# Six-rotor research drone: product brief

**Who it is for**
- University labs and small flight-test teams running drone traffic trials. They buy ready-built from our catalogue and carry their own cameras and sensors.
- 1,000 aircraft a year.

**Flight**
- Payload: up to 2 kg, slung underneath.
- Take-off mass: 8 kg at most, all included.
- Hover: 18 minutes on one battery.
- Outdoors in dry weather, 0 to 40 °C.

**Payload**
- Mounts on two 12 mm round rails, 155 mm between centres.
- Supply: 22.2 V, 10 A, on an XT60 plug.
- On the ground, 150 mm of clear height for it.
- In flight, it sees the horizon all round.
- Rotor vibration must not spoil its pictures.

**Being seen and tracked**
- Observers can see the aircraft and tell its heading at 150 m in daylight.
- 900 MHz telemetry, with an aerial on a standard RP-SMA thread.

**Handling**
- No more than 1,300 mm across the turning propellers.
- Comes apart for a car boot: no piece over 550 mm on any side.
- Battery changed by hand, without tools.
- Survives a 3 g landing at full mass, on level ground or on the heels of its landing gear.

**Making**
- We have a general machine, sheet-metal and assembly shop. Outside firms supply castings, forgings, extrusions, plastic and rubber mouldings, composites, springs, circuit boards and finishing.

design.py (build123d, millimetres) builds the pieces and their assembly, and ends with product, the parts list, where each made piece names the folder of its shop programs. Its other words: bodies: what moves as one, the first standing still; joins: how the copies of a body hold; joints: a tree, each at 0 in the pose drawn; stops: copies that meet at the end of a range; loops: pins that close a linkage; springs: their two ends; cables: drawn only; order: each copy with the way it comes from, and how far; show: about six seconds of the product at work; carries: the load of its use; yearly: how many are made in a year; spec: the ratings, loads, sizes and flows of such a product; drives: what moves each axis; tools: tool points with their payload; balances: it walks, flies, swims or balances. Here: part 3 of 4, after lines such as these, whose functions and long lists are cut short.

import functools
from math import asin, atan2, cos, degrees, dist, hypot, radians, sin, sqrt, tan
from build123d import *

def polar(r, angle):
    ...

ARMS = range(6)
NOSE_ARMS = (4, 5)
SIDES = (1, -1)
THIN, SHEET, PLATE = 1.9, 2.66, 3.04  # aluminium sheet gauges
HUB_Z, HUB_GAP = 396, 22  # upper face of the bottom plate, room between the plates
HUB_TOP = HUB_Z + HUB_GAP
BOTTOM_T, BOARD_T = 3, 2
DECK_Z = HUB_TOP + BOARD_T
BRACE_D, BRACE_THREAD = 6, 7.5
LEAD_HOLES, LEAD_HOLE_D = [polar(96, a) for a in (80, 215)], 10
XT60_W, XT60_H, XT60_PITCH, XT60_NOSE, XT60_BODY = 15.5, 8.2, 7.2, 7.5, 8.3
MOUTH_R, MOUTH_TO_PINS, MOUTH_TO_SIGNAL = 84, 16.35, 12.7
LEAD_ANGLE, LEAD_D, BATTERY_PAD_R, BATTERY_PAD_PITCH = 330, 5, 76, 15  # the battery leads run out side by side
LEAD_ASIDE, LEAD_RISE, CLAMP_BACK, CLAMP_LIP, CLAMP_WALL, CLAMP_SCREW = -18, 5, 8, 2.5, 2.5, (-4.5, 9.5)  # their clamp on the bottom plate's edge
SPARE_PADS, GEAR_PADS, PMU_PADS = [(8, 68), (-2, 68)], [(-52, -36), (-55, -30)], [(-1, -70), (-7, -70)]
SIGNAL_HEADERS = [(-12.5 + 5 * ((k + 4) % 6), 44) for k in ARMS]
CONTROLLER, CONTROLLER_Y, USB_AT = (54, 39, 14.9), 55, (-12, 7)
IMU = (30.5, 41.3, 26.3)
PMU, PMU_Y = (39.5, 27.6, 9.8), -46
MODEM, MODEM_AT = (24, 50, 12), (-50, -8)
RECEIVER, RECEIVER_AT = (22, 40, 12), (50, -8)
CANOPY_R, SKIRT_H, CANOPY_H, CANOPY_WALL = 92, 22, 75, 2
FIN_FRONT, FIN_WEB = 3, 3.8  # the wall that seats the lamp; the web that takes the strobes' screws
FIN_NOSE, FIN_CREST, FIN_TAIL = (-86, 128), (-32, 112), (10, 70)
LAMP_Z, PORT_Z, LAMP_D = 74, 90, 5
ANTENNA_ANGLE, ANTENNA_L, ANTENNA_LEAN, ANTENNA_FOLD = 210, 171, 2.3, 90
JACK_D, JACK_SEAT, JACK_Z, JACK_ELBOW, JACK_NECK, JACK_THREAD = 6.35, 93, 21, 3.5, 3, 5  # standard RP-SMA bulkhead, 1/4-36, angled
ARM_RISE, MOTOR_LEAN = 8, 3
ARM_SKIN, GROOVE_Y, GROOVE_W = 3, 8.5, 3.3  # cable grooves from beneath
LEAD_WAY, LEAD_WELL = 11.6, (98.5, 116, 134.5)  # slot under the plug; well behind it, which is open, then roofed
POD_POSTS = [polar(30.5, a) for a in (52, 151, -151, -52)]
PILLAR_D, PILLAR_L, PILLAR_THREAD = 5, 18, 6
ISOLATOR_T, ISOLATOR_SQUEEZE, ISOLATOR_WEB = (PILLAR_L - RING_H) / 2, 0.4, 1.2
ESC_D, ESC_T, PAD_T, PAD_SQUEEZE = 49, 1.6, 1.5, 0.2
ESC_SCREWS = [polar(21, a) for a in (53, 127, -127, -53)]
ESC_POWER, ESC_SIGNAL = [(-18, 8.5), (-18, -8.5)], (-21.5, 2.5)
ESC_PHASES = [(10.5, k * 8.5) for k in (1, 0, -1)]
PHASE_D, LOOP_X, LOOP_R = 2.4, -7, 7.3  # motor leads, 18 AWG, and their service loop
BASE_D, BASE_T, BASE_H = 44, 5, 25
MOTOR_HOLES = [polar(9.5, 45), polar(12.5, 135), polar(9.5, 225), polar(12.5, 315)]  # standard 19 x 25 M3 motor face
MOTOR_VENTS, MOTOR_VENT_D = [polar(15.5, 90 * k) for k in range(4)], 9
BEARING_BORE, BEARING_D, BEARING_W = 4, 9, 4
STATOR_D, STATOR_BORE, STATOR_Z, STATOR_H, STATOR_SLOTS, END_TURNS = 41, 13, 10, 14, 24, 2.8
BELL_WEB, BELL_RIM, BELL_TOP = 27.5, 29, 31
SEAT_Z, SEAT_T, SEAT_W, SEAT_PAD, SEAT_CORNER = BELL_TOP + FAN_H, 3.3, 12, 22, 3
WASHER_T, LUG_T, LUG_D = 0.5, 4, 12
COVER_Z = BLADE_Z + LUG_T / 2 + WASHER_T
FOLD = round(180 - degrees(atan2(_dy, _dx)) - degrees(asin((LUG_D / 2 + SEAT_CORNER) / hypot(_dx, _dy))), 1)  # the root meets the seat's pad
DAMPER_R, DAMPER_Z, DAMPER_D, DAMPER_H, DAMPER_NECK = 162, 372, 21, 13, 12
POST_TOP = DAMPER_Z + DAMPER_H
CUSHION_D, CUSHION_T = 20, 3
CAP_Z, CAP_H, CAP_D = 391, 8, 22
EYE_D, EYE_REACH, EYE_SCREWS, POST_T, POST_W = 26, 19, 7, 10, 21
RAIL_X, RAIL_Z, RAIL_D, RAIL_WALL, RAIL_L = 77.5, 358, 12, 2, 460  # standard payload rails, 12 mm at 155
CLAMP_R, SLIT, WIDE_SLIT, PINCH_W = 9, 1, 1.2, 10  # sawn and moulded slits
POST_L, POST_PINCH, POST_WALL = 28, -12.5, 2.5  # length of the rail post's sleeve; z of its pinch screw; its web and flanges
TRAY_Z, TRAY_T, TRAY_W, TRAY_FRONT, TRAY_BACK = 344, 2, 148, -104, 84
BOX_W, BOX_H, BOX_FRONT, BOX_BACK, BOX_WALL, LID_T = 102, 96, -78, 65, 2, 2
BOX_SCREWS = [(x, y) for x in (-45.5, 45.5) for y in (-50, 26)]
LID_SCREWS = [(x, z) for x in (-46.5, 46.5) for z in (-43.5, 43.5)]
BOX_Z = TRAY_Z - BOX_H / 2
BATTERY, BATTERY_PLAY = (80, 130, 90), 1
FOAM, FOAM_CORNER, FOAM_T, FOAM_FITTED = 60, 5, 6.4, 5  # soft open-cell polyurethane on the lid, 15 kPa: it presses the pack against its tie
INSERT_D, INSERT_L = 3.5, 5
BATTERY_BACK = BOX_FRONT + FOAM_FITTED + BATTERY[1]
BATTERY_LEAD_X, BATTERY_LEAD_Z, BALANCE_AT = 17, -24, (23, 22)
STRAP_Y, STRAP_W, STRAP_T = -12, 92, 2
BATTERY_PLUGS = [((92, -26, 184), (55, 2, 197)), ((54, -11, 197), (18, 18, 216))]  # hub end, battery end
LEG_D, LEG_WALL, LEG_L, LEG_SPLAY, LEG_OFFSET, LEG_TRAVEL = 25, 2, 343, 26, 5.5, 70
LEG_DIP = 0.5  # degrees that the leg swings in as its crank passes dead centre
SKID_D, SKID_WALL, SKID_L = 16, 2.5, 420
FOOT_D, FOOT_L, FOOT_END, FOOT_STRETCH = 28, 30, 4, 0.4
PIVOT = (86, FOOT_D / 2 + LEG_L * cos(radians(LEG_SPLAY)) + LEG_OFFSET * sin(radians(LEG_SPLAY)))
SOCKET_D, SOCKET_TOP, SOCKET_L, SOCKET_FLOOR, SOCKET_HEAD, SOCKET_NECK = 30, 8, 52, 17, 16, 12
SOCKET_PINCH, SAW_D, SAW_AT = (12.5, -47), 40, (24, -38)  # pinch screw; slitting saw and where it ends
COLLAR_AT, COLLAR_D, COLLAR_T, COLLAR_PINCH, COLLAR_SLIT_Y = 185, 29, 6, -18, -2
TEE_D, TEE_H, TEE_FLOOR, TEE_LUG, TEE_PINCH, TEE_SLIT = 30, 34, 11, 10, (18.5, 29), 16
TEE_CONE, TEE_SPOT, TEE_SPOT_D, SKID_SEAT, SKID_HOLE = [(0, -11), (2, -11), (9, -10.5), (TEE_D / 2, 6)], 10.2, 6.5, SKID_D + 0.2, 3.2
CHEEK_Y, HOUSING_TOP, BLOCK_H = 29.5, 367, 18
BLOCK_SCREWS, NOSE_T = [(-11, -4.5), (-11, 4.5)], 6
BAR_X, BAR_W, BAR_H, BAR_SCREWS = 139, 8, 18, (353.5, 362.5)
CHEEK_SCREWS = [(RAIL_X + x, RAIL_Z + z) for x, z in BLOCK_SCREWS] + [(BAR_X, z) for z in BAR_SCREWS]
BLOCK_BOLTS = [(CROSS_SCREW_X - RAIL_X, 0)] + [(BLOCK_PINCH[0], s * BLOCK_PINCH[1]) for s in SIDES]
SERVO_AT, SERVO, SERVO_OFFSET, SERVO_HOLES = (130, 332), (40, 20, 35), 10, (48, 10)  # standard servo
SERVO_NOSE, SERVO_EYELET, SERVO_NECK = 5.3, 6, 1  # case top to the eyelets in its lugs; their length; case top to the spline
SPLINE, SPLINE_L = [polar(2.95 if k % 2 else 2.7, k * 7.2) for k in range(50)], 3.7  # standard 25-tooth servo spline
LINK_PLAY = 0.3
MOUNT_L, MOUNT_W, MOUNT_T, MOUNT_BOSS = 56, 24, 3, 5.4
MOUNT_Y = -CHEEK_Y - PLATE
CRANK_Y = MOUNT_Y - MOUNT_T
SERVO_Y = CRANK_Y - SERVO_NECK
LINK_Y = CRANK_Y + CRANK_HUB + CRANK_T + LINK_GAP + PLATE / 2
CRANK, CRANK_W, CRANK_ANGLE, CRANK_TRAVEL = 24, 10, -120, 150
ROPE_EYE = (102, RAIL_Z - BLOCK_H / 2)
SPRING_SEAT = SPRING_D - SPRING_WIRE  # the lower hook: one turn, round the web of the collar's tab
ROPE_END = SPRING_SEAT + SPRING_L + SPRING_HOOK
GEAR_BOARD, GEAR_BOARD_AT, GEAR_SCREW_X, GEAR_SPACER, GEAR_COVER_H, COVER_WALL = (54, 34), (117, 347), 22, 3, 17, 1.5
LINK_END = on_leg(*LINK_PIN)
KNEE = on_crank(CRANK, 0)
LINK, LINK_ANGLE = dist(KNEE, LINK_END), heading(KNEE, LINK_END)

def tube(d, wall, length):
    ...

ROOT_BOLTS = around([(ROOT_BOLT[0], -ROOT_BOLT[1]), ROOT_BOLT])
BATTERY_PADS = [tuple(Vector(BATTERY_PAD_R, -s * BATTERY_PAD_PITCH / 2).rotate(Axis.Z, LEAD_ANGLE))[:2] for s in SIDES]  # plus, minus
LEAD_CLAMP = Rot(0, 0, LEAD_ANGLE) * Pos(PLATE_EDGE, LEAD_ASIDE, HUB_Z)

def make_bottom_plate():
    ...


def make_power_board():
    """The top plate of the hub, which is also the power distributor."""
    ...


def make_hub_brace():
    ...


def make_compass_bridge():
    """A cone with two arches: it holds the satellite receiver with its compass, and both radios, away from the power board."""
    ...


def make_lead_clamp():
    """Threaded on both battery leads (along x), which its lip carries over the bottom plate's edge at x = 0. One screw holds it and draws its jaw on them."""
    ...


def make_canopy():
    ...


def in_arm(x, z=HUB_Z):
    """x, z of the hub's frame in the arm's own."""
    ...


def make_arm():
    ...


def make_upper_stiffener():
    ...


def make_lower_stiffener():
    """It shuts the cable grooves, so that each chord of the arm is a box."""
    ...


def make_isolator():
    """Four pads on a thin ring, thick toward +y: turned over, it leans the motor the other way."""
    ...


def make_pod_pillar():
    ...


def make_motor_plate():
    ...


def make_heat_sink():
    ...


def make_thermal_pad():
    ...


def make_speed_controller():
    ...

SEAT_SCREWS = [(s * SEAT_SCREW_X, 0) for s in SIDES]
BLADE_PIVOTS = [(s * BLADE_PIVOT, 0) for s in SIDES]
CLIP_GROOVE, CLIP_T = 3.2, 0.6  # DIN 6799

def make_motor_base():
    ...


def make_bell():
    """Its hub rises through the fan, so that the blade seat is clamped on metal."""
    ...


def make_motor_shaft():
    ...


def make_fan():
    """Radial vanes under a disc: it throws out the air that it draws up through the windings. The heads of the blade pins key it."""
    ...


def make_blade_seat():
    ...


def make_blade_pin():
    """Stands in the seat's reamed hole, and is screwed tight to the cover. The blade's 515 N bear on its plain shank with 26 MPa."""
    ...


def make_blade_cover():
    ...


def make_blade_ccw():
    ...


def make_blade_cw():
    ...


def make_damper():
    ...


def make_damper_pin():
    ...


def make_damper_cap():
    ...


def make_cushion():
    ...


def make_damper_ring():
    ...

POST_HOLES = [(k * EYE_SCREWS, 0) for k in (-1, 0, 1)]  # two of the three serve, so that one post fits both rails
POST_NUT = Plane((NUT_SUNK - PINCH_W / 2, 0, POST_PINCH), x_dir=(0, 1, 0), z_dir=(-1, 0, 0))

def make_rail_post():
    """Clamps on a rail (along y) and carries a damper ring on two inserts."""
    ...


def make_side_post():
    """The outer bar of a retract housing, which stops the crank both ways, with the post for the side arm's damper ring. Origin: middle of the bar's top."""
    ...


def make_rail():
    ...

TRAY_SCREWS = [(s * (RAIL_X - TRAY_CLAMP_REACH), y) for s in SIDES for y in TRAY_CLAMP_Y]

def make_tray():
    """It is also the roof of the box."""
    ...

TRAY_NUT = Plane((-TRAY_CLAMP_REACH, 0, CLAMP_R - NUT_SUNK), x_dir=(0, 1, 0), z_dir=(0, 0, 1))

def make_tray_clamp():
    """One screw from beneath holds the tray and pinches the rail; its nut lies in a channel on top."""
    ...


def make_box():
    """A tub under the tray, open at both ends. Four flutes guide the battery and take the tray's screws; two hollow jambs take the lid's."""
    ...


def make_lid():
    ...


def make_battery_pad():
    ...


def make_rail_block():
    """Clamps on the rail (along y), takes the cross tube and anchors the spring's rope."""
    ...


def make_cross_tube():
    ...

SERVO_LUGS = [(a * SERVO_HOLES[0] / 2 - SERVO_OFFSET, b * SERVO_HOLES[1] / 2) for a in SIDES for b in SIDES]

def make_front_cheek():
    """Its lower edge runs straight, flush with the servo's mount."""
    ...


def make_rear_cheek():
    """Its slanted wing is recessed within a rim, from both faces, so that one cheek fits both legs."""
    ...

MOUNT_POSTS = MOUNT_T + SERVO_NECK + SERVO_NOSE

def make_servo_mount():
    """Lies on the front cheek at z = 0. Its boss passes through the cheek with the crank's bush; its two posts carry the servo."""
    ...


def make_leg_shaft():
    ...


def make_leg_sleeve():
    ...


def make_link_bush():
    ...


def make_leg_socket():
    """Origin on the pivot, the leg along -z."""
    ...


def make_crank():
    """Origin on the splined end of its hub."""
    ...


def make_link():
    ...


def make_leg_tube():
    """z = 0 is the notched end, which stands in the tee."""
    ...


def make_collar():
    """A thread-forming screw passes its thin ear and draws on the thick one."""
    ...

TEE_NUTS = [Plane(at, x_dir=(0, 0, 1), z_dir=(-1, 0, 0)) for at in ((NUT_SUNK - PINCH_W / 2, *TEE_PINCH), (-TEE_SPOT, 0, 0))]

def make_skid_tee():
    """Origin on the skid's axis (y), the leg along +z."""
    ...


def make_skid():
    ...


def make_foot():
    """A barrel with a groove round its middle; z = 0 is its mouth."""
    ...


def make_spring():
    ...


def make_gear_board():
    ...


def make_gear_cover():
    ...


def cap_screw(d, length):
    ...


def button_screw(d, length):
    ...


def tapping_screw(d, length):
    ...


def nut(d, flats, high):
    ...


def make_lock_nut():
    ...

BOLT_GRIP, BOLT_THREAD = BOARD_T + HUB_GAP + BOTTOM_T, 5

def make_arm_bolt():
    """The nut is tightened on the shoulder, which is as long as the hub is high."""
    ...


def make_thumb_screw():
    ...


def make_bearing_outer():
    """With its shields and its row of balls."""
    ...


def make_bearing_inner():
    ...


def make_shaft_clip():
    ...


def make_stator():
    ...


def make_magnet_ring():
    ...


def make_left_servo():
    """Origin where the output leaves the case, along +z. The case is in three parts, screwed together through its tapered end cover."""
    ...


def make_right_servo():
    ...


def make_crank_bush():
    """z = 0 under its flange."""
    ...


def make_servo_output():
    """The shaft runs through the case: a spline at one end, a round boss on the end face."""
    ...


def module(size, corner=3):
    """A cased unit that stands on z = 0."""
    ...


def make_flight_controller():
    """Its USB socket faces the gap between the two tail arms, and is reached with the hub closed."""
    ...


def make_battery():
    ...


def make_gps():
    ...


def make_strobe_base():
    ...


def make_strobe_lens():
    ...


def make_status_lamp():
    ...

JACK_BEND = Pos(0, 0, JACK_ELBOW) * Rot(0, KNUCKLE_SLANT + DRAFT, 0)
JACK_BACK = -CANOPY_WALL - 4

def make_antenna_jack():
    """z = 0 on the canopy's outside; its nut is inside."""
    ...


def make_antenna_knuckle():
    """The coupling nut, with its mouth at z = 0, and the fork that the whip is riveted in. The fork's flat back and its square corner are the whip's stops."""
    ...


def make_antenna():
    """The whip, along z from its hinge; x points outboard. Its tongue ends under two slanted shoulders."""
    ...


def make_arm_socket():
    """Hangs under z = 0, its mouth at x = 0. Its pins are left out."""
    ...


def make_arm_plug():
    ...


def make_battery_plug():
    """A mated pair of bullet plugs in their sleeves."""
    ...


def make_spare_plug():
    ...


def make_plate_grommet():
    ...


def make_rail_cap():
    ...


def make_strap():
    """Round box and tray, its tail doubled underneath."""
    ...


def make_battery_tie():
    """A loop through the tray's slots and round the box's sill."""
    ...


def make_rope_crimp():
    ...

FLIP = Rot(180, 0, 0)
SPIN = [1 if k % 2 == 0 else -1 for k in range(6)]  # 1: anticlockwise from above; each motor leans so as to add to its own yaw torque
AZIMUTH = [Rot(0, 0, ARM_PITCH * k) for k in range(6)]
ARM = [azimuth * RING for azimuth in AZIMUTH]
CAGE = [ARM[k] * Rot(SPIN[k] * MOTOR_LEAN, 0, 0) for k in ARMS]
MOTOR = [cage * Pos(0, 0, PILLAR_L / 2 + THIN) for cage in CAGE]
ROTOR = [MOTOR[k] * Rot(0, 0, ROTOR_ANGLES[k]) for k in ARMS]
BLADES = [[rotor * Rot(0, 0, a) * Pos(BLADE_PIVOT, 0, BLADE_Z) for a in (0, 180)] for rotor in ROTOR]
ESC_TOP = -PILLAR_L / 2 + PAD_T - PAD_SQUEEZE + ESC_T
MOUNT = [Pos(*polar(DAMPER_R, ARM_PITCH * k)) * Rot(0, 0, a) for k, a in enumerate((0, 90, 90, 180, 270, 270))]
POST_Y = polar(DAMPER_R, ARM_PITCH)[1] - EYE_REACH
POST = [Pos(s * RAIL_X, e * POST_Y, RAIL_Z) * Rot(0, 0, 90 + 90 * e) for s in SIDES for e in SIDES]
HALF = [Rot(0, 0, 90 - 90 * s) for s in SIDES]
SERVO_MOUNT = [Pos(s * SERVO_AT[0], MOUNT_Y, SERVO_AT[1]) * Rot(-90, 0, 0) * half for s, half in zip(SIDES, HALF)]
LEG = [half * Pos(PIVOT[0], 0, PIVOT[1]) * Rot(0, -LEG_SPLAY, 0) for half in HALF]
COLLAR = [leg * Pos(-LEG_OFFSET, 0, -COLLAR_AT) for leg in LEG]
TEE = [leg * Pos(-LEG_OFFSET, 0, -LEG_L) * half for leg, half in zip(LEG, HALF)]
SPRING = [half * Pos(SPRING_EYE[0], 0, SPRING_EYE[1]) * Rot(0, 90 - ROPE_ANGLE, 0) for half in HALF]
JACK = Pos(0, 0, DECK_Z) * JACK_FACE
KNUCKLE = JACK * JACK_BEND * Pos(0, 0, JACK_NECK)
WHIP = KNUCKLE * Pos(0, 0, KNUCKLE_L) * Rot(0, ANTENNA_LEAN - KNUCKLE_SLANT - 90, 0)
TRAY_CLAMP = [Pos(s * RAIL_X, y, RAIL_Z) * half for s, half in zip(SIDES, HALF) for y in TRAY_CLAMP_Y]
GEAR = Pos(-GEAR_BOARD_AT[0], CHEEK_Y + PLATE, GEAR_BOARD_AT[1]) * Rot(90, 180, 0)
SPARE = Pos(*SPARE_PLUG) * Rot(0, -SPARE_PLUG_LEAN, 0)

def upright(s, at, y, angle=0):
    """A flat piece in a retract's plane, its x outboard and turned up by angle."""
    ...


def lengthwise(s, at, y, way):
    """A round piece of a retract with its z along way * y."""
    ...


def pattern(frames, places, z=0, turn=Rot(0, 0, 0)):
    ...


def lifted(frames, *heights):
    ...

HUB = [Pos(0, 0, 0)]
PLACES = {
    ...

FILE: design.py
    "Status lamp": [Pos(0, FIN_NOSE[0] + FIN_FRONT + 1.05, DECK_Z + LAMP_Z) * Rot(90, 0, 0)],
    "Antenna jack": [JACK],
    "Jack nut": [JACK * Pos(0, 0, -CANOPY_WALL) * FLIP],
    "Antenna knuckle": [KNUCKLE],
    "Antenna": [WHIP],
    "Arm": ARM,
    "Upper stiffener": ARM,
    "Lower stiffener": ARM,
    "Arm bolt": pattern(HUB, ROOT_BOLTS, DECK_Z),
    "Arm nut": pattern(HUB, ROOT_BOLTS, HUB_Z - BOTTOM_T, FLIP),
    "Isolator": [CAGE[k] * Pos(0, 0, up * (PILLAR_L - ISOLATOR_T) / 2) * Rot(90 - 90 * up * SPIN[k] - SPIN[k] * MOTOR_LEAN / 2, 0, 0) for k in ARMS for up in SIDES],
    "Pod pillar": pattern(CAGE, POD_POSTS, -PILLAR_L / 2),
    "Motor plate": lifted(CAGE, PILLAR_L / 2),
    "Pod screw": pattern(MOTOR, POD_POSTS),
    "Heat sink": lifted(CAGE, -PILLAR_L / 2 - SHEET),
    "Sink screw": pattern(CAGE, POD_POSTS, -PILLAR_L / 2 - SHEET, FLIP),
    "Thermal pad": lifted(CAGE, -PILLAR_L / 2),
    "Speed controller": lifted(CAGE, ESC_TOP - ESC_T),
    "Controller screw": pattern(CAGE, ESC_SCREWS, ESC_TOP),
    "Motor base": MOTOR,
    "Motor screw": pattern(MOTOR, MOTOR_HOLES, -THIN, FLIP),
    "Lead grommet": pattern(MOTOR, MOTOR_VENTS[:1], -THIN),
    "Stator": MOTOR,
    "Bearing outer ring": lifted(MOTOR, 0, BASE_H - BEARING_W),
    "Bearing inner ring": lifted(ROTOR, 0, BASE_H - BEARING_W),
    "Motor shaft": ROTOR,
    "Shaft clip": lifted(ROTOR, -CLIP_T - 0.03),
    "Bell": ROTOR,
    "Magnet ring": ROTOR,
    "Fan": lifted(ROTOR, BELL_TOP),
    "Blade seat": lifted(ROTOR, SEAT_Z),
    "Blade pin": pattern(ROTOR, BLADE_PIVOTS, SEAT_Z),
    "Blade spring": pattern(ROTOR, BLADE_PIVOTS, SEAT_Z + SEAT_T),
    "Blade washer": pattern(ROTOR, BLADE_PIVOTS, COVER_Z - WASHER_T),
    "Blade CCW": [blade for pair in BLADES[0::2] for blade in pair],
    "Blade CW": [blade for pair in BLADES[1::2] for blade in pair],
    "Blade cover": lifted([ROTOR[k] for k in ARMS if k not in NOSE_ARMS], COVER_Z),
    "Nose blade cover": lifted([ROTOR[k] for k in NOSE_ARMS], COVER_Z),
    "Seat screw": pattern(ROTOR, SEAT_SCREWS, COVER_Z + THIN),
    "Blade screw": pattern(ROTOR, BLADE_PIVOTS, COVER_Z + THIN),
    "Thumb screw": pattern(AZIMUTH, [(DAMPER_R, 0)], HUB_TOP + WASHER_T),
    "Thumb washer": pattern(AZIMUTH, [(DAMPER_R, 0)], HUB_TOP),
    "Damper cap": lifted(MOUNT, CAP_Z),
    "Cushion": lifted(MOUNT, CAP_Z - CUSHION_T),
    "Damper ring": lifted(MOUNT, POST_TOP),
    "Ring screw": pattern(MOUNT, [(-EYE_REACH, s * EYE_SCREWS / 2) for s in SIDES], POST_TOP + PLATE),
    "Damper": lifted(MOUNT, DAMPER_Z),
    "Damper pin": lifted(MOUNT, DAMPER_Z),
    "Rail post": POST,
    "Post insert": [Pos(s * (RAIL_X + x), e * POST_Y, POST_TOP) for s in SIDES for e in SIDES for x, _ in POST_HOLES[1:]],
    "Post screw": [post * Pos(PINCH_W / 2, 0, POST_PINCH) * Rot(0, 90, 0) for post in POST],
    "Post nut": [post * POST_NUT.location for post in POST],
    "Rail": [lengthwise(s, (RAIL_X, RAIL_Z), -RAIL_L / 2, 1) for s in SIDES],
    "Rail cap": [lengthwise(s, (RAIL_X, RAIL_Z), e * RAIL_L / 2, e) for s in SIDES for e in SIDES],
    "Tray": lifted(HUB, TRAY_Z),
    "Tray clamp": TRAY_CLAMP,
    "Tray nut": [clamp * TRAY_NUT.location for clamp in TRAY_CLAMP],
    "Tray screw": pattern(HUB, TRAY_SCREWS, TRAY_Z, FLIP),
    "Box": lifted(HUB, BOX_Z),
    "Box screw": pattern(HUB, BOX_SCREWS, TRAY_Z + TRAY_T),
    "Lid": [Pos(0, BOX_FRONT, BOX_Z) * Rot(90, 0, 0)],
    "Lid insert": [lengthwise(1, (x, BOX_Z + z), BOX_FRONT, -1) for x, z in LID_SCREWS],
    "Battery pad": [lengthwise(1, (0, BOX_Z), BOX_FRONT, 1)],
    "Lid screw": [lengthwise(1, (x, BOX_Z + z), BOX_FRONT - LID_T, -1) for x, z in LID_SCREWS],
    "Strap": [Pos(0, STRAP_Y, BOX_Z)],
    "Battery tie": [Pos(0, 0, BOX_Z)],
    "Battery": [Pos(0, BOX_FRONT + FOAM_FITTED + BATTERY[1] / 2, TRAY_Z - BOX_H + BOX_WALL + BATTERY[2] / 2)],
    "Red battery plug": [Plane(BATTERY_PLUGS[0][0], z_dir=Vector(BATTERY_PLUGS[0][1]) - BATTERY_PLUGS[0][0]).location],
    "Black battery plug": [Plane(BATTERY_PLUGS[1][0], z_dir=Vector(BATTERY_PLUGS[1][1]) - BATTERY_PLUGS[1][0]).location],
    "Spare plug": [SPARE],
    "Rail block": pattern(HALF, [(RAIL_X, 0)], RAIL_Z),
    "Block screw": pattern(HALF, [(RAIL_X + x, y) for x, y in BLOCK_BOLTS], HOUSING_TOP),
    "Cross tube": lifted(HUB, RAIL_Z),
    "Side post": pattern(HALF, [(BAR_X, 0)], HOUSING_TOP),
    "Front cheek": [upright(s, PIVOT, -CHEEK_Y - PLATE / 2) for s in SIDES],
    "Rear cheek": [upright(s, PIVOT, CHEEK_Y + PLATE / 2) for s in SIDES],
    "Cheek screw": [lengthwise(s, at, e * (CHEEK_Y + PLATE), e) for s in SIDES for e in SIDES for at in CHEEK_SCREWS],
    "Leg shaft": [lengthwise(s, PIVOT, -CHEEK_Y, 1) for s in SIDES],
    "Shaft screw": [lengthwise(s, PIVOT, e * (CHEEK_Y + PLATE), e) for s in SIDES for e in SIDES],
    "Servo mount": SERVO_MOUNT,
    "Crank bush": lifted(SERVO_MOUNT, MOUNT_BOSS),
    "Left servo": lifted(SERVO_MOUNT[:1], SERVO_Y - MOUNT_Y),
    "Right servo": lifted(SERVO_MOUNT[1:], SERVO_Y - MOUNT_Y),
    "Servo output": [upright(s, SERVO_AT, SERVO_Y, CRANK_ANGLE) * Rot(90 + 90 * s, 0, 0) for s in SIDES],
    "Servo screw": pattern(SERVO_MOUNT, SERVO_LUGS, -MOUNT_POSTS - SERVO_EYELET, FLIP),
    "Crank": [upright(s, SERVO_AT, CRANK_Y, CRANK_ANGLE) * Rot(90 + 90 * s, 0, 0) for s in SIDES],
    "Crank screw": [lengthwise(s, SERVO_AT, CRANK_Y + SPLINE_L + WASHER_T, 1) for s in SIDES],
    "Crank washer": [lengthwise(s, SERVO_AT, CRANK_Y + SPLINE_L, 1) for s in SIDES],
    "Link": [upright(s, KNEE, LINK_Y, LINK_ANGLE) for s in SIDES],
    "Link bush": [lengthwise(s, at, LINK_Y - e * PLATE / 2, e) for s in SIDES for at, e in ((KNEE, 1), (LINK_END, -1))],
    "Link washer": [lengthwise(s, at, LINK_Y + e * (PLATE / 2 + LINK_PLAY), e) for s in SIDES for at, e in ((KNEE, 1), (LINK_END, -1))],
    "Link screw": [lengthwise(s, at, LINK_Y + e * (PLATE / 2 + LINK_PLAY + WASHER_T), e) for s in SIDES for at, e in ((KNEE, 1), (LINK_END, -1))],
    "Leg socket": LEG,
    "Leg sleeve": [lengthwise(s, PIVOT, e * SOCKET_HEAD / 2, -e) for s in SIDES for e in SIDES],
    "Socket screw": [leg * lengthwise(1, SOCKET_PINCH, -PINCH_W / 2, -1) for leg in LEG],
    "Leg tube": lifted(TEE, TEE_FLOOR),
    "Collar": COLLAR,
    "Collar screw": [collar * lengthwise(1, (COLLAR_PINCH, 0), -PINCH_W / 2, -1) for collar in COLLAR],
    "Spring": lifted(SPRING, SPRING_SEAT),
    "Rope crimp": lifted(SPRING, ROPE_END),
    "Rope stop": pattern(HALF, [(ROPE_EYE[0], 0)], ROPE_EYE[1] + NOSE_T),
    "Skid tee": TEE,
    "Tee screw": [tee * Pos(PINCH_W / 2, *TEE_PINCH) * Rot(0, 90, 0) for tee in TEE],
    "Skid screw": [tee * Pos(TEE_SPOT, 0, 0) * Rot(0, 90, 0) for tee in TEE],
    "Tee nut": [tee * seat.location for tee in TEE for seat in TEE_NUTS],
    "Skid": TEE,
    "Foot": [tee * lengthwise(1, (0, 0), e * (SKID_L / 2 - FOOT_L + FOOT_END), e) for tee in TEE for e in SIDES],
    "Gear board": lifted([GEAR], GEAR_SPACER),
    "Board spacer": pattern([GEAR], [(s * GEAR_SCREW_X, 0) for s in SIDES]),
    "Gear cover": [GEAR],
    "Cover screw": pattern([GEAR], [(s * GEAR_SCREW_X, 0) for s in SIDES], GEAR_COVER_H),
}


def placed(name, piece):
    return [place * piece for place in PLACES[name]]


if __name__ == "__main__":
    assembly = Compound(children=[
        *placed("Bottom plate", make_bottom_plate()),  # Bottom plate
        *placed("Power board", make_power_board()),  # Power board
        *placed("Hub brace", make_hub_brace()),  # Hub brace
        *placed("Brace screw", button_screw(2.5, 8)),  # Brace screw
        *placed("Flight controller", make_flight_controller()),  # Flight controller
        *placed("Inertial unit", module(IMU)),  # Inertial unit
        *placed("Power unit", module(PMU)),  # Power unit
        *placed("Telemetry modem", module(MODEM)),  # Telemetry modem
        *placed("Control receiver", module(RECEIVER)),  # Control receiver
        *placed("Compass bridge", make_compass_bridge()),  # Compass bridge
        *placed("Bridge screw", tapping_screw(2.9, 9.5)),  # Bridge screw
        *placed("Satellite receiver", make_gps()),  # Satellite receiver
        *placed("Arm socket", make_arm_socket()),  # Arm socket
        *placed("Arm plug", make_arm_plug()),  # Arm plug
        *placed("Lead clamp", make_lead_clamp()),  # Lead clamp
        *placed("Clamp screw", tapping_screw(2.9, 16)),  # Clamp screw
        *placed("Plate grommet", make_plate_grommet()),  # Plate grommet
        *placed("Canopy", make_canopy()),  # Canopy
        *placed("Canopy screw", button_screw(2.5, 10)),  # Canopy screw
        *placed("Strobe base", make_strobe_base()),  # Strobe base
        *placed("Strobe lens", make_strobe_lens()),  # Strobe lens
        *placed("Strobe screw", tapping_screw(2.2, 9.5)),  # Strobe screw
        *placed("Status lamp", make_status_lamp()),  # Status lamp
        *placed("Antenna jack", make_antenna_jack()),  # Antenna jack
        *placed("Jack nut", nut(JACK_D, 8, 2)),  # Jack nut
        *placed("Antenna knuckle", make_antenna_knuckle()),  # Antenna knuckle
        *placed("Antenna", make_antenna()),  # Antenna
        *placed("Arm", make_arm()),  # Arm
        *placed("Upper stiffener", make_upper_stiffener()),  # Upper stiffener
        *placed("Lower stiffener", make_lower_stiffener()),  # Lower stiffener
        *placed("Arm bolt", make_arm_bolt()),  # Arm bolt
        *placed("Arm nut", make_lock_nut()),  # Arm nut
        *placed("Isolator", make_isolator()),  # Isolator
        *placed("Pod pillar", make_pod_pillar()),  # Pod pillar
        *placed("Motor plate", make_motor_plate()),  # Motor plate
        *placed("Pod screw", cap_screw(2.5, 6)),  # Pod screw
        *placed("Heat sink", make_heat_sink()),  # Heat sink
        *placed("Sink screw", button_screw(2.5, 6)),  # Sink screw
        *placed("Thermal pad", make_thermal_pad()),  # Thermal pad
        *placed("Speed controller", make_speed_controller()),  # Speed controller
        *placed("Controller screw", button_screw(2.5, 5)),  # Controller screw
        *placed("Motor base", make_motor_base()),  # Motor base
        *placed("Motor screw", button_screw(3, 6)),  # Motor screw
        *placed("Lead grommet", tube(MOTOR_VENT_D + 0.3, 0.9, THIN + BASE_T)),  # Lead grommet
        *placed("Stator", make_stator()),  # Stator
        *placed("Bearing outer ring", make_bearing_outer()),  # Bearing outer ring
        *placed("Bearing inner ring", make_bearing_inner()),  # Bearing inner ring
        *placed("Motor shaft", make_motor_shaft()),  # Motor shaft
        *placed("Shaft clip", make_shaft_clip()),  # Shaft clip
        *placed("Bell", make_bell()),  # Bell
        *placed("Magnet ring", make_magnet_ring()),  # Magnet ring
        *placed("Fan", make_fan()),  # Fan
        *placed("Blade seat", make_blade_seat()),  # Blade seat
        *placed("Blade pin", make_blade_pin()),  # Blade pin
        *placed("Blade spring", tube(10, 2.35, WASHER_T)),  # Blade spring
        *placed("Blade washer", tube(10, 2.35, WASHER_T)),  # Blade washer
        *placed("Blade CCW", make_blade_ccw()),  # Blade CCW
        *placed("Blade CW", make_blade_cw()),  # Blade CW
        *placed("Blade cover", make_blade_cover()),  # Blade cover
        *placed("Nose blade cover", make_blade_cover()),  # Nose blade cover
        *placed("Seat screw", button_screw(3, 16)),  # Seat screw
        *placed("Blade screw", button_screw(3, 8)),  # Blade screw
        *placed("Thumb screw", make_thumb_screw()),  # Thumb screw
        *placed("Thumb washer", tube(9, 2.35, WASHER_T)),  # Thumb washer
        *placed("Damper cap", make_damper_cap()),  # Damper cap
        *placed("Cushion", make_cushion()),  # Cushion
        *placed("Damper ring", make_damper_ring()),  # Damper ring
        *placed("Ring screw", cap_screw(2.5, 8)),  # Ring screw
        *placed("Damper", make_damper()),  # Damper
        *placed("Damper pin", make_damper_pin()),  # Damper pin
        *placed("Rail post", make_rail_post()),  # Rail post
        *placed("Post insert", tube(INSERT_D, 0.5, -INSERT_L)),  # Post insert
        *placed("Post screw", button_screw(3, 12)),  # Post screw
        *placed("Post nut", make_lock_nut()),  # Post nut
        *placed("Rail", make_rail()),  # Rail
        *placed("Rail cap", make_rail_cap()),  # Rail cap
        *placed("Tray", make_tray()),  # Tray
        *placed("Tray clamp", make_tray_clamp()),  # Tray clamp
        *placed("Tray screw", cap_screw(3, 25)),  # Tray screw
        *placed("Tray nut", make_lock_nut()),  # Tray nut
        *placed("Box", make_box()),  # Box
        *placed("Box screw", tapping_screw(2.9, 9.5)),  # Box screw
        *placed("Lid", make_lid()),  # Lid
        *placed("Lid insert", tube(INSERT_D, 0.5, -INSERT_L)),  # Lid insert
        *placed("Battery pad", make_battery_pad()),  # Battery pad
        *placed("Lid screw", button_screw(2.5, 6)),  # Lid screw
        *placed("Strap", make_strap()),  # Strap
        *placed("Battery tie", make_battery_tie()),  # Battery tie
        *placed("Battery", make_battery()),  # Battery
        *placed("Red battery plug", make_battery_plug()),  # Red battery plug
        *placed("Black battery plug", make_battery_plug()),  # Black battery plug
        *placed("Spare plug", make_spare_plug()),  # Spare plug
        *placed("Rail block", make_rail_block()),  # Rail block
        *placed("Block screw", cap_screw(2.5, 18)),  # Block screw
        *placed("Cross tube", make_cross_tube()),  # Cross tube
        *placed("Side post", make_side_post()),  # Side post
        *placed("Front cheek", make_front_cheek()),  # Front cheek
        *placed("Rear cheek", make_rear_cheek()),  # Rear cheek
        *placed("Cheek screw", cap_screw(2.5, 8)),  # Cheek screw
        *placed("Leg shaft", make_leg_shaft()),  # Leg shaft
        *placed("Shaft screw", button_screw(3, 8)),  # Shaft screw
        *placed("Servo mount", make_servo_mount()),  # Servo mount
        *placed("Crank bush", make_crank_bush()),  # Crank bush
        *placed("Left servo", make_left_servo()),  # Left servo
        *placed("Right servo", make_right_servo()),  # Right servo
        *placed("Servo output", make_servo_output()),  # Servo output
        *placed("Servo screw", cap_screw(2.5, 20)),  # Servo screw
        *placed("Crank", make_crank()),  # Crank
        *placed("Crank screw", button_screw(3, 6)),  # Crank screw
        *placed("Crank washer", tube(7, 1.9, WASHER_T)),  # Crank washer
        *placed("Link", make_link()),  # Link
        *placed("Link bush", make_link_bush()),  # Link bush
        *placed("Link washer", tube(7, 1.9, WASHER_T)),  # Link washer
        *placed("Link screw", button_screw(3, 12)),  # Link screw
        *placed("Leg socket", make_leg_socket()),  # Leg socket
        *placed("Leg sleeve", make_leg_sleeve()),  # Leg sleeve
        *placed("Socket screw", cap_screw(2.5, 10)),  # Socket screw
        *placed("Leg tube", make_leg_tube()),  # Leg tube
        *placed("Collar", make_collar()),  # Collar
        *placed("Collar screw", tapping_screw(2.9, 9.5)),  # Collar screw
        *placed("Spring", make_spring()),  # Spring
        *placed("Rope crimp", make_rope_crimp()),  # Rope crimp
        *placed("Rope stop", make_rope_crimp()),  # Rope stop
        *placed("Skid tee", make_skid_tee()),  # Skid tee
        *placed("Tee screw", button_screw(3, 12)),  # Tee screw
        *placed("Skid screw", cap_screw(3, 25)),  # Skid screw
        *placed("Tee nut", make_lock_nut()),  # Tee nut
        *placed("Skid", make_skid()),  # Skid
        *placed("Foot", make_foot()),  # Foot
        *placed("Gear board", make_gear_board()),  # Gear board
        *placed("Board spacer", tube(5, 1.15, GEAR_SPACER)),  # Board spacer
        *placed("Gear cover", make_gear_cover()),  # Gear cover
        *placed("Cover screw", button_screw(2.5, 20)),  # Cover screw
    ])


# ================================================================ the product
def every(*names):
    return [f"{name}-{i + 1}" for name in names for i in range(len(PLACES[name]))]


def share(k, among, *names):
    """The copies of these pieces that belong to number k of so many like units."""
    return [copy for name in names for copy in every(name)[k * len(PLACES[name]) // among:(k + 1) * len(PLACES[name]) // among]]


def of_arm(k, *names):
    return share(k, len(ARMS), *names)


def of_side(i, *names):
    return share(i, len(SIDES), *names)


def blades_of(k):
    return share(k // 2, len(ARMS) // 2, "Blade CCW" if SPIN[k] > 0 else "Blade CW")


def cover_of(k):
    return f"Nose blade cover-{NOSE_ARMS.index(k) + 1}" if k in NOSE_ARMS else f"Blade cover-{k + 1}"


def point(frame, x=0, y=0, z=0):
    return [round(v, 3) for v in (frame * Pos(x, y, z)).position]


def way(frame, x=0, y=0, z=1):
    return [round(v, 6) for v in (frame * Pos(x, y, z)).position - frame.position]


def thread(male, d, pitch, start, end):
    return {"male": male, "d": d, "pitch": pitch, "from": start, "to": end}


def standoff(d, length, depth, grams):
    return {"bought": f"round aluminium standoff {d} x {length}, tapped M2.5 at both ends", "finish": ANODISED, "material": ALUMINIUM, "grams": grams,
            "threads": [thread(False, 2.5, 0.45, (0, 0, end), (0, 0, inner)) for end, inner in ((0, depth), (length, length - depth))]}


LAMINATE = "phenolic laminate"
ALUMINIUM, HARD_ALUMINIUM, BENT_ALUMINIUM = "aluminium 6061-T6", "aluminium 7075-T6", "aluminium 5052-H32"
NYLON, STAINLESS, FREE_STAINLESS, BRONZE = "PA6-GF30", "stainless steel 420", "stainless steel 303", "phosphor bronze"
BLACK, CARBON, ANODISED = "#1c1c1e plastic", "#242628 plastic", "#202022 anodised"
MOTOR_UNIT = "frameless brushless outrunner motor 4114, 24 slots, 22 poles, 400 rpm/V, 22.2 V 500 W"
SERVO_UNIT = "standard digital servo 6 V 2.3 N m, 3 A stalled, steel gears, through shaft in ball bearings, potentiometer, grommets and eyelets"
STROBE_UNIT = "LED anti-collision strobe 22.2 V 1 W"
ANTENNA_UNIT = "900 MHz whip antenna with torque hinge, RP-SMA"
PIECES = {
    "Bottom plate": {"folder": "bottom_plate", "material": LAMINATE, "finish": CARBON},
    "Power board": {"folder": "power_board", "material": "FR4", "finish": BLACK},
    "Hub brace": standoff(BRACE_D, HUB_GAP, BRACE_THREAD, 1.4),
    "Brace screw": {"bought": "ISO7380 M2.5x8", "finish": "blackened steel"},
    "Flight controller": {"bought": "multirotor flight controller 5 V 2 W", "finish": BLACK, "material": "ABS", "grams": 57},
    "Inertial unit": {"bought": "inertial unit with barometer 5 V 1 W", "finish": BLACK, "material": "ABS", "grams": 66},
    "Power unit": {"bought": "fused power unit, 6S to 5 V 3 A", "finish": BLACK, "material": "ABS", "grams": 28},
    "Telemetry modem": {"bought": "telemetry modem 900 MHz 5 V 2 W", "finish": BLACK, "material": "ABS", "grams": 24},
    "Control receiver": {"bought": "radio control receiver 2.4 GHz 5 V 0.5 W with bus and pulse outputs", "finish": BLACK, "material": "ABS", "grams": 14},
    "Compass bridge": {"folder": "compass_bridge", "material": "ASA", "finish": BLACK},
    "Bridge screw": {"bought": "TAPPING 2.9x9.5"},
    "Satellite receiver": {"bought": "satellite receiver with compass 5 V 0.5 W", "finish": "white plastic", "material": "ABS", "grams": 48},
    "Arm socket": {"bought": "XT60IPW-M right-angle board connector with signal pin, 30 A continuous", "finish": BLACK, "material": "PA6", "grams": 4},
    "Arm plug": {"bought": "XT60I-F cable plug with signal pin, 30 A continuous", "finish": BLACK, "material": "PA6", "grams": 4},
    "Lead clamp": {"folder": "lead_clamp", "material": NYLON, "finish": BLACK},
    "Clamp screw": {"bought": "TAPPING 2.9x16", "finish": "blackened steel"},
    "Plate grommet": {"bought": "rubber grommet for a 10 mm hole in a 3 mm plate", "finish": "black rubber", "material": "rubber EPDM", "grams": 0.5},
    "Canopy": {"folder": "canopy", "material": "ASA", "finish": "#ff9a14 plastic"},
    "Canopy screw": {"bought": "ISO7380 M2.5x10", "finish": "blackened steel"},
    "Strobe base": {"bought": STROBE_UNIT, "finish": "chrome", "material": "aluminium 6061-T6", "grams": 12},
    "Strobe lens": {"bought": STROBE_UNIT, "finish": "clear", "material": "PC", "grams": 4},
    "Strobe screw": {"bought": "TAPPING 2.2x9.5", "finish": "blackened steel"},
    "Status lamp": {"bought": "LED 5", "finish": "white plastic"},
    "Antenna jack": {"bought": "angled RP-SMA bulkhead jack", "finish": "blackened steel", "material": FREE_STAINLESS, "grams": 4,
                     "threads": [thread(True, JACK_D, 0.706, (0, 0, 0), (0, 0, JACK_BACK)), thread(True, JACK_D, 0.706, point(JACK_BEND, z=JACK_NECK - 1), point(JACK_BEND, z=JACK_NECK + JACK_THREAD))]},
    "Jack nut": {"bought": "SMA nut 1/4-36", "finish": "brass", "material": "brass C360", "grams": 0.5, "threads": [thread(False, JACK_D, 0.706, (0, 0, 0), (0, 0, 2))]},

    "Antenna knuckle": {"bought": ANTENNA_UNIT, "finish": BLACK, "material": "ABS", "grams": 6, "threads": [thread(False, JACK_D, 0.706, (0, 0, 0), (0, 0, JACK_THREAD))]},
    "Antenna": {"bought": ANTENNA_UNIT, "finish": BLACK, "material": "ABS", "grams": 16},
    "Arm": {"folder": "arm", "material": NYLON, "finish": BLACK},
    "Upper stiffener": {"folder": "upper_stiffener", "material": BENT_ALUMINIUM, "finish": ANODISED},
    "Lower stiffener": {"folder": "lower_stiffener", "material": BENT_ALUMINIUM, "finish": ANODISED},
    "Arm bolt": {"bought": "low-head shoulder screw 4 f9 x 27, M3", "finish": "blackened steel", "material": "alloy steel 42CrMo4", "grams": 3.4,
                 "threads": [thread(True, 3, 0.5, (0, 0, -BOLT_GRIP), (0, 0, -BOLT_GRIP - BOLT_THREAD))]},
    "Arm nut": {"bought": "ISO10511 M3", "finish": "blackened steel"},
    "Isolator": {"folder": "isolator", "material": "rubber EPDM", "finish": "black rubber"},
    "Pod pillar": standoff(PILLAR_D, PILLAR_L, PILLAR_THREAD, 0.75),
    "Motor plate": {"folder": "motor_plate", "material": ALUMINIUM, "finish": ANODISED},
    "Pod screw": {"bought": "ISO4762 M2.5x6", "finish": "blackened steel"},
    "Heat sink": {"folder": "heat_sink", "material": ALUMINIUM, "finish": ANODISED},
    "Sink screw": {"bought": "ISO7380 M2.5x6"},
    "Thermal pad": {"folder": "thermal_pad", "material": "silicone", "finish": "dark grey rubber"},
    "Speed controller": {"folder": "speed_controller", "material": "FR4", "finish": BLACK},
    "Controller screw": {"bought": "ISO7380 M2.5x5"},
    "Motor base": {"folder": "motor_base", "material": HARD_ALUMINIUM, "finish": ANODISED},
    "Motor screw": {"bought": "ISO7380 M3x6", "finish": "blackened steel"},
    "Lead grommet": {"bought": "silicone grommet sleeve for a 9 mm hole", "finish": "black rubber", "material": "silicone", "grams": 0.2},
    "Stator": {"bought": MOTOR_UNIT, "finish": "copper", "material": "electrical steel M270-35A", "grams": 84},  # a wound stack of insulated 0.35 mm laminations
    "Bearing outer ring": {"bought": "BEARING 684"},
    "Bearing inner ring": {"bought": "BEARING 684"},
    "Motor shaft": {"folder": "motor_shaft", "material": STAINLESS, "finish": "stainless steel"},
    "Shaft clip": {"bought": "DIN6799 3.2"},
    "Bell": {"folder": "bell", "material": HARD_ALUMINIUM, "finish": ANODISED},
    "Magnet ring": {"bought": MOTOR_UNIT, "finish": "blackened steel", "material": "steel DC01", "grams": 36},
    "Fan": {"folder": "fan", "material": NYLON, "finish": BLACK},
    "Blade seat": {"folder": "blade_seat", "material": HARD_ALUMINIUM, "finish": ANODISED},
    "Blade pin": {"folder": "blade_pin", "material": FREE_STAINLESS, "finish": "stainless steel"},
    "Blade spring": {"bought": "wave spring washer 5.3 x 10 x 0.2, 1 high when free, 30 N at 0.5", "finish": "blackened steel", "material": "spring steel", "grams": 0.1},  # sets the folding friction
    "Blade washer": {"bought": "nylon shim washer 5.3 x 10 x 0.5", "finish": BLACK, "material": "PA6", "grams": 0.03},
    "Blade CCW": {"folder": "blade_ccw", "material": NYLON, "finish": BLACK},
    "Blade CW": {"folder": "blade_cw", "material": NYLON, "finish": BLACK},
    "Blade cover": {"folder": "blade_cover", "material": ALUMINIUM, "finish": ANODISED},
    "Nose blade cover": {"folder": "blade_cover", "material": ALUMINIUM, "finish": "#c01838 anodised"},
    "Seat screw": {"bought": "ISO7380 M3x16", "finish": "blackened steel"},
    "Blade screw": {"bought": "ISO7380 M3x8", "finish": "blackened steel"},
    "Thumb screw": {"bought": "spade-head thumb screw M4x28 with nylon locking patch", "finish": "blackened steel", "material": "steel C45", "grams": 6, "threads": [thread(True, 4, 0.7, (0, 0, 0), (0, 0, -28))]},
    "Thumb washer": {"bought": "DIN137 M4", "finish": "blackened steel"},  # follows the nylon as it creeps or shrinks
    "Damper cap": {"folder": "damper_cap", "material": ALUMINIUM, "finish": ANODISED},
    "Cushion": {"folder": "cushion", "material": "rubber EPDM", "finish": "black rubber"},
    "Damper ring": {"folder": "damper_ring", "material": ALUMINIUM, "finish": ANODISED},
    "Ring screw": {"bought": "ISO4762 M2.5x8", "finish": "blackened steel"},
    "Damper": {"folder": "damper", "material": "silicone", "finish": "#7cc4e4 rubber"},
    "Damper pin": {"folder": "damper_pin", "material": ALUMINIUM, "finish": ANODISED},
    "Rail post": {"folder": "rail_post", "material": NYLON, "finish": BLACK},
    "Post insert": {"bought": "INSERT M2.5x5"},
    "Post screw": {"bought": "ISO7380 M3x12", "finish": "blackened steel"},
    "Post nut": {"bought": "ISO10511 M3", "finish": "blackened steel"},
    "Rail": {"folder": "rail", "material": "FR4", "finish": CARBON},  # glass-fibre epoxy tube
    "Rail cap": {"bought": "domed tube plug 12 mm", "finish": BLACK, "material": "TPE", "grams": 1},
    "Tray": {"folder": "tray", "material": LAMINATE, "finish": CARBON},
    "Tray clamp": {"folder": "tray_clamp", "material": NYLON, "finish": BLACK},
    "Tray screw": {"bought": "ISO4762 M3x25", "finish": "blackened steel"},
    "Tray nut": {"bought": "ISO10511 M3", "finish": "blackened steel"},
    "Box": {"folder": "box", "material": NYLON, "finish": BLACK},
    "Box screw": {"bought": "TAPPING 2.9x9.5"},
    "Lid": {"folder": "lid", "material": LAMINATE, "finish": "#3c3c38 plastic"},
    "Lid insert": {"bought": "INSERT M2.5x5"},
    "Battery pad": {"folder": "battery_pad", "material": "foam", "finish": "dark grey rubber"},
    "Lid screw": {"bought": "ISO7380 M2.5x6", "finish": "blackened steel"},
    "Strap": {"bought": "hook-and-loop battery strap 510 long", "finish": "black fabric", "material": "fabric", "grams": 32},
    "Battery tie": {"bought": "hook-and-loop battery strap 20 x 300", "finish": "black fabric", "material": "fabric", "grams": 4},
    "Battery": {"bought": "lithium polymer battery 6S 22.2 V 15 Ah 15C with protection board, 150 A fuse, thermistor and balance connector", "finish": "dark grey plastic", "material": "ABS", "grams": 1970},
    "Red battery plug": {"bought": "AS150 anti-spark connector pair 150 A, red", "finish": "#b01820 plastic", "material": "PA6", "grams": 20},
    "Black battery plug": {"bought": "XT150 connector pair 150 A, black", "finish": BLACK, "material": "PA6", "grams": 18},
    "Spare plug": {"bought": "XT60 plug 60 A", "finish": "#f2b01e plastic", "material": "PA6", "grams": 4},
    "Rail block": {"folder": "rail_block", "material": ALUMINIUM, "finish": ANODISED},
    "Block screw": {"bought": "ISO4762 M2.5x18", "finish": "blackened steel"},
    "Cross tube": {"folder": "cross_tube", "material": ALUMINIUM, "finish": ANODISED},
    "Side post": {"folder": "side_post", "material": ALUMINIUM, "finish": ANODISED},
    "Front cheek": {"folder": "front_cheek", "material": ALUMINIUM, "finish": ANODISED},
    "Rear cheek": {"folder": "rear_cheek", "material": ALUMINIUM, "finish": ANODISED},
    "Cheek screw": {"bought": "ISO4762 M2.5x8", "finish": "blackened steel"},
    "Leg shaft": {"folder": "leg_shaft", "material": STAINLESS, "finish": "stainless steel"},
    "Shaft screw": {"bought": "ISO7380 M3x8", "finish": "stainless steel"},
    "Servo mount": {"folder": "servo_mount", "material": ALUMINIUM, "finish": ANODISED},
    "Crank bush": {"bought": "flanged wrapped bush 12 x 14 x 9, bronze with PTFE lining", "finish": "bronze", "material": BRONZE, "grams": 4},
    "Left servo": {"bought": SERVO_UNIT, "finish": "#38363a plastic", "material": "ABS", "grams": 54},
    "Right servo": {"bought": SERVO_UNIT, "finish": "#38363a plastic", "material": "ABS", "grams": 54},
    "Servo output": {"bought": SERVO_UNIT, "finish": "chrome", "material": "steel C45", "grams": 7, "threads": [thread(False, 3, 0.5, (0, 0, SERVO_NECK + SPLINE_L - 0.2), (0, 0, -5))]},
    "Servo screw": {"bought": "ISO4762 M2.5x20"},
    "Crank": {"folder": "crank", "material": HARD_ALUMINIUM, "finish": ANODISED},
    "Crank screw": {"bought": "ISO7380 M3x6"},
    "Crank washer": {"bought": "ISO7089 M3"},
    "Link": {"folder": "link", "material": HARD_ALUMINIUM, "finish": ANODISED},
    "Link bush": {"folder": "link_bush", "material": BRONZE, "finish": "bronze"},
    "Link washer": {"bought": "ISO7089 M3"},
    "Link screw": {"bought": "ISO7380 M3x12", "finish": "zinc steel"},
    "Leg socket": {"folder": "leg_socket", "material": ALUMINIUM, "finish": ANODISED},
    "Leg sleeve": {"folder": "leg_sleeve", "material": BRONZE, "finish": "bronze"},
    "Socket screw": {"bought": "ISO4762 M2.5x10", "finish": "blackened steel"},
    "Leg tube": {"folder": "leg_tube", "material": LAMINATE, "finish": CARBON},
    "Collar": {"folder": "collar", "material": NYLON, "finish": BLACK},
    "Collar screw": {"bought": "TAPPING 2.9x9.5", "finish": "blackened steel"},
    "Spring": {"folder": "spring", "material": "stainless steel 304", "finish": "stainless steel"},
    "Rope crimp": {"bought": "crimp ferrule for 0.8 mm wire rope", "finish": "blackened steel", "material": "copper", "grams": 0.3},
    "Rope stop": {"bought": "crimp stop for 0.8 mm wire rope", "finish": "blackened steel", "material": "copper", "grams": 0.3},
    "Skid tee": {"folder": "skid_tee", "material": NYLON, "finish": BLACK},
    "Tee screw": {"bought": "ISO7380 M3x12", "finish": "blackened steel"},
    "Skid screw": {"bought": "ISO4762 M3x25", "finish": "blackened steel"},
    "Tee nut": {"bought": "ISO10511 M3", "finish": "blackened steel"},
    "Skid": {"folder": "skid", "material": "FR4", "finish": CARBON},  # glass-fibre epoxy tube
    "Foot": {"folder": "foot", "material": "silicone", "finish": "#343434 rubber"},
    "Gear board": {"folder": "gear_board", "material": "FR4", "finish": "green plastic"},
    "Board spacer": {"bought": "nylon spacer 2.7 x 5 x 3", "finish": BLACK, "material": "PA6", "grams": 0.1},
    "Gear cover": {"folder": "gear_cover", "material": NYLON, "finish": BLACK},
    "Cover screw": {"bought": "ISO7380 M2.5x20", "finish": "blackened steel"},
}

SIDE_NAMES = ("left", "right")  # as the aircraft flies
BODIES = {"frame": [], "whip": ["Antenna-1"]}
# Thumb screws and lock nuts lock by their nylon; every other machine screw is tightened with thread locker.
TAPED = {"Bottom plate-1": every("Flight controller", "Inertial unit", "Power unit"),
         "Compass bridge-1": every("Satellite receiver", "Telemetry modem", "Control receiver"), "Lid-1": ["Battery pad-1"]}
JOINS = [[copy, ground, "glue"] for ground, copies in TAPED.items() for copy in copies]  # double-sided tape
JOINS += [["Status lamp-1", "Canopy-1", "glue"]]
JOINS += [[lens, base, "glue"] for lens, base in zip(every("Strobe lens"), every("Strobe base"))]  # sold as one sealed unit
JOINS += [[strap, "Box-1", "tie"] for strap in every("Strap", "Battery tie")]  # each closes on itself by hook and loop
JOINS += [[insert, "Box-1", "press"] for insert in every("Lid insert")]  # knurled, and melted in
JOINS += [[insert, f"Rail post-{j // 2 + 1}", "press"] for j, insert in enumerate(every("Post insert"))]  # likewise
JOINS += [[plug, socket, "press"] for plug, socket in zip(every("Arm plug"), every("Arm socket"))]  # its sprung contacts hold it
JOINS += [[plug, arm, "glue"] for plug, arm in zip(every("Arm plug"), every("Arm"))]  # epoxy, in a jig that takes the bolt holes
# Each stiffener is bonded over its whole length with elastic two-part structural polyurethane, on the conditioned and primed arm.
# The jig has a pin in each bolt hole and closes on the arm's nose and ring, so the glue line takes up the scatter of the sheet.
JOINS += [[strip, f"Arm-{k + 1}", "glue"] for k in ARMS for strip in of_arm(k, "Upper stiffener", "Lower stiffener")]
JOINS += [[grommet, "Bottom plate-1", "press"] for grommet in every("Plate grommet")]
JOINTS = [{"name": "antenna", "type": "hinge", "on": "frame", "moves": "whip", "at": point(WHIP), "axis": way(WHIP, 0, 1, 0), "range": [0, ANTENNA_FOLD], "holds_by": ["Antenna knuckle-1", "Antenna-1"]}]
STOPS = [{"joint": "antenna", "at": at, "between": ["Antenna-1", "Antenna knuckle-1"]} for at in (0, ANTENNA_FOLD)]
LOOPS, DRIVES, SPRINGS = [], [], []
SERVOS = every("Left servo", "Right servo")

for k in ARMS:
    n, rotor = k + 1, f"rotor {k + 1}"
    BODIES[rotor] = [cover_of(k)] + of_arm(k, "Bell", "Magnet ring", "Motor shaft", "Shaft clip", "Bearing inner ring", "Fan", "Blade seat", "Blade pin", "Blade spring", "Blade washer", "Seat screw", "Blade screw")
    JOINTS.append({"name": rotor, "type": "hinge", "on": "frame", "moves": rotor, "at": point(MOTOR[k], z=BASE_H / 2), "axis": way(MOTOR[k], z=SPIN[k])})
    DRIVES.append({"joint": rotor, "by": [f"Stator-{n}", f"Magnet ring-{n}"], "rated": 0.3, "peak": 0.54, "speed": 7000 * 6, "brake": False})
    JOINS += [[f"Stator-{n}", f"Motor base-{n}", "glue"], [f"Magnet ring-{n}", f"Bell-{n}", "glue"], [f"Motor shaft-{n}", f"Bell-{n}", "press"],
              [f"Shaft clip-{n}", f"Motor shaft-{n}", "snap"], [f"Lead grommet-{n}", f"Motor base-{n}", "press"],
              [f"Fan-{n}", f"Bell-{n}", "glue"], [f"Arm socket-{n}", "Power board-1", "solder"]]
    JOINS += [[f"Thermal pad-{n}", f"Heat sink-{n}", "glue"]]  # its face is self-adhesive
    JOINS += [[ring, f"Motor base-{n}", "press"] for ring in of_arm(k, "Bearing outer ring")]
    for blade, place, letter, washer in zip(blades_of(k), BLADES[k], "ab", of_arm(k, "Blade spring")):
        name = f"blade {n}{letter}"
        BODIES[name] = [blade]
        JOINTS.append({"name": name, "type": "hinge", "on": rotor, "moves": name, "at": point(place), "axis": way(place), "range": [-FOLD, FOLD], "holds_by": [washer, blade]})
        STOPS += [{"joint": name, "at": s * FOLD, "between": [blade, f"Blade seat-{n}"]} for s in SIDES]

for i, s in enumerate(SIDES):
    n, (leg, crank, link) = i + 1, (f"{SIDE_NAMES[i]} {part}" for part in ("leg", "crank", "link"))
    pins = of_side(i, "Link bush", "Link washer", "Link screw")
    BODIES[leg] = pins[1::2] + of_side(i, "Leg socket", "Leg sleeve", "Socket screw", "Leg tube", "Collar", "Collar screw", "Spring", "Rope crimp", "Skid tee", "Tee screw", "Skid screw", "Tee nut", "Skid", "Foot")
    BODIES[crank] = pins[0::2] + of_side(i, "Crank", "Servo output", "Crank screw", "Crank washer")
    BODIES[link] = [f"Link-{n}"]
    JOINTS += [{"name": crank, "type": "hinge", "on": "frame", "moves": crank, "at": [s * SERVO_AT[0], SERVO_Y, SERVO_AT[1]], "axis": [0, s, 0], "range": [0, CRANK_TRAVEL]},
               {"name": link, "type": "hinge", "on": crank, "moves": link, "at": [s * KNEE[0], LINK_Y, KNEE[1]], "axis": [0, -s, 0]},
               {"name": leg, "type": "hinge", "on": "frame", "moves": leg, "at": [s * PIVOT[0], 0, PIVOT[1]], "axis": [0, -s, 0], "range": [-LEG_DIP, LEG_TRAVEL]}]  # 69.4 on the stop
    STOPS += [{"joint": crank, "at": at, "between": [f"Crank-{n}", f"Side post-{n}"]} for at in (0, CRANK_TRAVEL)]
    LOOPS.append({"between": [link, leg], "at": [s * LINK_END[0], LINK_Y, LINK_END[1]], "axis": [0, 1, 0]})
    DRIVES.append({"joint": crank, "by": [SERVOS[i], f"Servo output-{n}"], "rated": 0.8, "peak": 2.3, "speed": 400, "brake": False})
    # The spring reaches the frame through its wire rope, which with the hooks takes 131 mm of this span: the coil itself works from
    # 37 to 70 mm, at 0.7 to 7 N and 380 MPa at most. Coil and crimp are listed with the leg, on which they swing by 2 degrees
    SPRINGS.append({"copy": f"Spring-{n}", "from": ["frame", [s * ROPE_EYE[0], 0, ROPE_EYE[1]]], "to": [leg, point(SPRING[i])]})
    JOINS += [[sleeve, f"Leg socket-{n}", "press"] for sleeve in of_side(i, "Leg sleeve")] + [[foot, f"Skid-{n}", "press"] for foot in of_side(i, "Foot")]
    JOINS += [[f"Crank bush-{n}", f"Servo mount-{n}", "press"]]
    JOINS += [[clamp, f"Leg tube-{n}", "clamp"] for clamp in of_side(i, "Leg socket", "Collar", "Skid tee")]
    JOINS += [[clamp, f"Rail-{n}", "clamp"] for clamp in of_side(i, "Rail block", "Rail post", "Tray clamp")] + [[cap, f"Rail-{n}", "press"] for cap in of_side(i, "Rail cap")]


# ---------------------------------------------------------------- cables
def cable(d, colour, *points, body="frame"):
    """A cable through the points; at each it heads from the one before to the one after."""
    at = [Vector(*p) for p in points]
    legs = [(b - a).normalized() for a, b in zip(at, at[1:])]
    ways = [(a + b).normalized() for a, b in zip([legs[0], *legs], [*legs, legs[-1]])]
    return {"d": d, "finish": colour, "through": [[body, [round(v, 2) for v in p], [round(v, 3) for v in w]] for p, w in zip(at, ways)]}


RED, DARK, ORANGE = "#b01820 rubber", "black rubber", "#e8962a rubber"
PLUG_Z = HUB_TOP - XT60_H / 2


def arm_lead(k, d, colour, pin, pad, depth):
    """From the arm's plug along a groove to a pad of the speed controller."""
    # the leads are laid before the lower stiffener shuts the grooves; a bead of silicone at each end keeps them off its edge and takes their pull off the pads
    arm, y, back = ARM[k], GROOVE_Y if pad[1] > 0 else -GROOVE_Y, MOUTH_R + XT60_BODY
    return cable(d, colour, *[point(AZIMUTH[k], x, pin, PLUG_Z) for x in (back, back + 4)], point(AZIMUTH[k], LEAD_WELL[1] - 4, (pin + y) / 2, PLUG_Z - 3 + depth),
                 *[point(arm, x, y, depth) for x in (in_arm(LEAD_WELL[2] - 4)[0], -262, -200, -45, -28, -23)], point(CAGE[k], *pad, ESC_TOP + d / 2))


def phase_lead(k, j):
    """From the windings once round the pod to its pad. The loop lets the controller come 60 mm out of the pod, where its leads are soldered."""
    vent, r, (x, y) = MOTOR[k] * Pos(*MOTOR_VENTS[0]), LOOP_R + (2 - j) * PHASE_D, ESC_PHASES[j]
    loop = [point(CAGE[k] * Pos(LOOP_X, 0), *polar(r, a), z) for a, z in ((-65, 1.5), (-110, 1.5), (-155, 1.5), (160, 1.5), (115, 0.5))]
    return cable(PHASE_D, DARK, *[point(vent, *polar((1 - j) * PHASE_D, -65), z) for z in (STATOR_Z - END_TURNS, 0, -THIN)], *loop,
                 point(CAGE[k], -3, r - 2, -1), point(CAGE[k], x, y, ESC_TOP + PHASE_D / 2))


CABLES = []
for k in ARMS:
    CABLES += [arm_lead(k, 3, DARK, s * XT60_PITCH / 2, pad, -1.5) for s, pad in zip(SIDES, ESC_POWER)] + [arm_lead(k, 1.6, DARK, 0, ESC_SIGNAL, 1)]
    CABLES += [phase_lead(k, j) for j in range(3)]
    x, y = SIGNAL_HEADERS[k]
    CABLES.append(cable(1.5, ORANGE, (x, y, DECK_Z + 1), (x, y - 1, DECK_Z + 14), (x, y - 10, DECK_Z + 22), (x, 25, DECK_Z + 12), (x, 24.5, HUB_TOP - 4), (x, 28, HUB_Z + 10), (x, CONTROLLER_Y - CONTROLLER[1] / 2, HUB_Z + 8)))

LEAD_STARTS = [[(*pad, HUB_TOP - LEAD_D / 2), point(LEAD_CLAMP, -26, 5 - s * 3.5, LEAD_RISE + 5), *[point(LEAD_CLAMP, x, -s * LEAD_D / 2, LEAD_RISE) for x in (-CLAMP_BACK - 2, -CLAMP_BACK, CLAMP_LIP, CLAMP_LIP + 1)],
                point(LEAD_CLAMP, 15, -s * LEAD_D / 2, 1.5), point(LEAD_CLAMP, 19, -s * LEAD_D / 2, -10)] for pad, s in zip(BATTERY_PADS, SIDES)]
LEAD_ENDS = [(90, 254), (76, BOX_Z + BATTERY_LEAD_Z), (BATTERY_BACK, BOX_Z + BATTERY_LEAD_Z)]
CABLES += [
    # main leads: power board, side by side through the clamp on the plate's edge, down beside the box to the plugs, and up into its back
    cable(LEAD_D, RED, *LEAD_STARTS[0], (100, -76, 367), (93, -63, 349), (89, -55, 328), (97, -46, 302), (109, -38, 268), (108, -37, 205), (103, -34, 187), BATTERY_PLUGS[0][0]),
    cable(LEAD_D, DARK, *LEAD_STARTS[1], (103, -70, 368), (91, -54, 351), (85, -46, 330), (82, -38, 305), (76, -28, 268), (70, -23, 218), (65, -19, 200), BATTERY_PLUGS[1][0]),
    cable(LEAD_D, RED, BATTERY_PLUGS[0][1], (34, 24, 205), (6, 72, 230), *[(BATTERY_LEAD_X, y, z) for y, z in LEAD_ENDS]),
    cable(LEAD_D, DARK, BATTERY_PLUGS[1][1], (4, 34, 223), (-15, 74, 238), *[(-BATTERY_LEAD_X, y, z) for y, z in LEAD_ENDS]),
    # spare payload lead, hung over the rail
    *[cable(2.6, colour, (*pad, HUB_TOP - 1.3), (10 + s * 2, 77, 414), (LEAD_HOLES[0][0] + s * 1.5, LEAD_HOLES[0][1], HUB_Z + 3), (LEAD_HOLES[0][0] + s * 1.5 + 1, LEAD_HOLES[0][1] + 1, HUB_Z - 8), (48, 135 + s * 2, 370 + s * 3),
            (RAIL_X - 5, 156 + s * 1.5, RAIL_Z + 9), (RAIL_X + 6.5, 158 + s * 1.5, RAIL_Z + 5.5), (91, 152 + s * 2, 345), point(SPARE, 0, s * 3, 14), point(SPARE, 0, s * 3.6, 0)) for s, colour, pad in zip(SIDES, (RED, DARK), SPARE_PADS)],
    # autopilot: supply, bus and radios
    *[cable(1.8, colour, (x, y, HUB_TOP - 0.5), (x, y, 409), (x, y + 4, 402), (x, PMU_Y - PMU[1] / 2, 401)) for colour, (x, y) in zip((RED, DARK), PMU_PADS)],
    cable(3, DARK, (PMU[0] / 2, PMU_Y, 401), (33, -36, 401), (36, 0, 401), (38, 36, 401), (36, 47, 401), (CONTROLLER[0] / 2, 51, 401)),
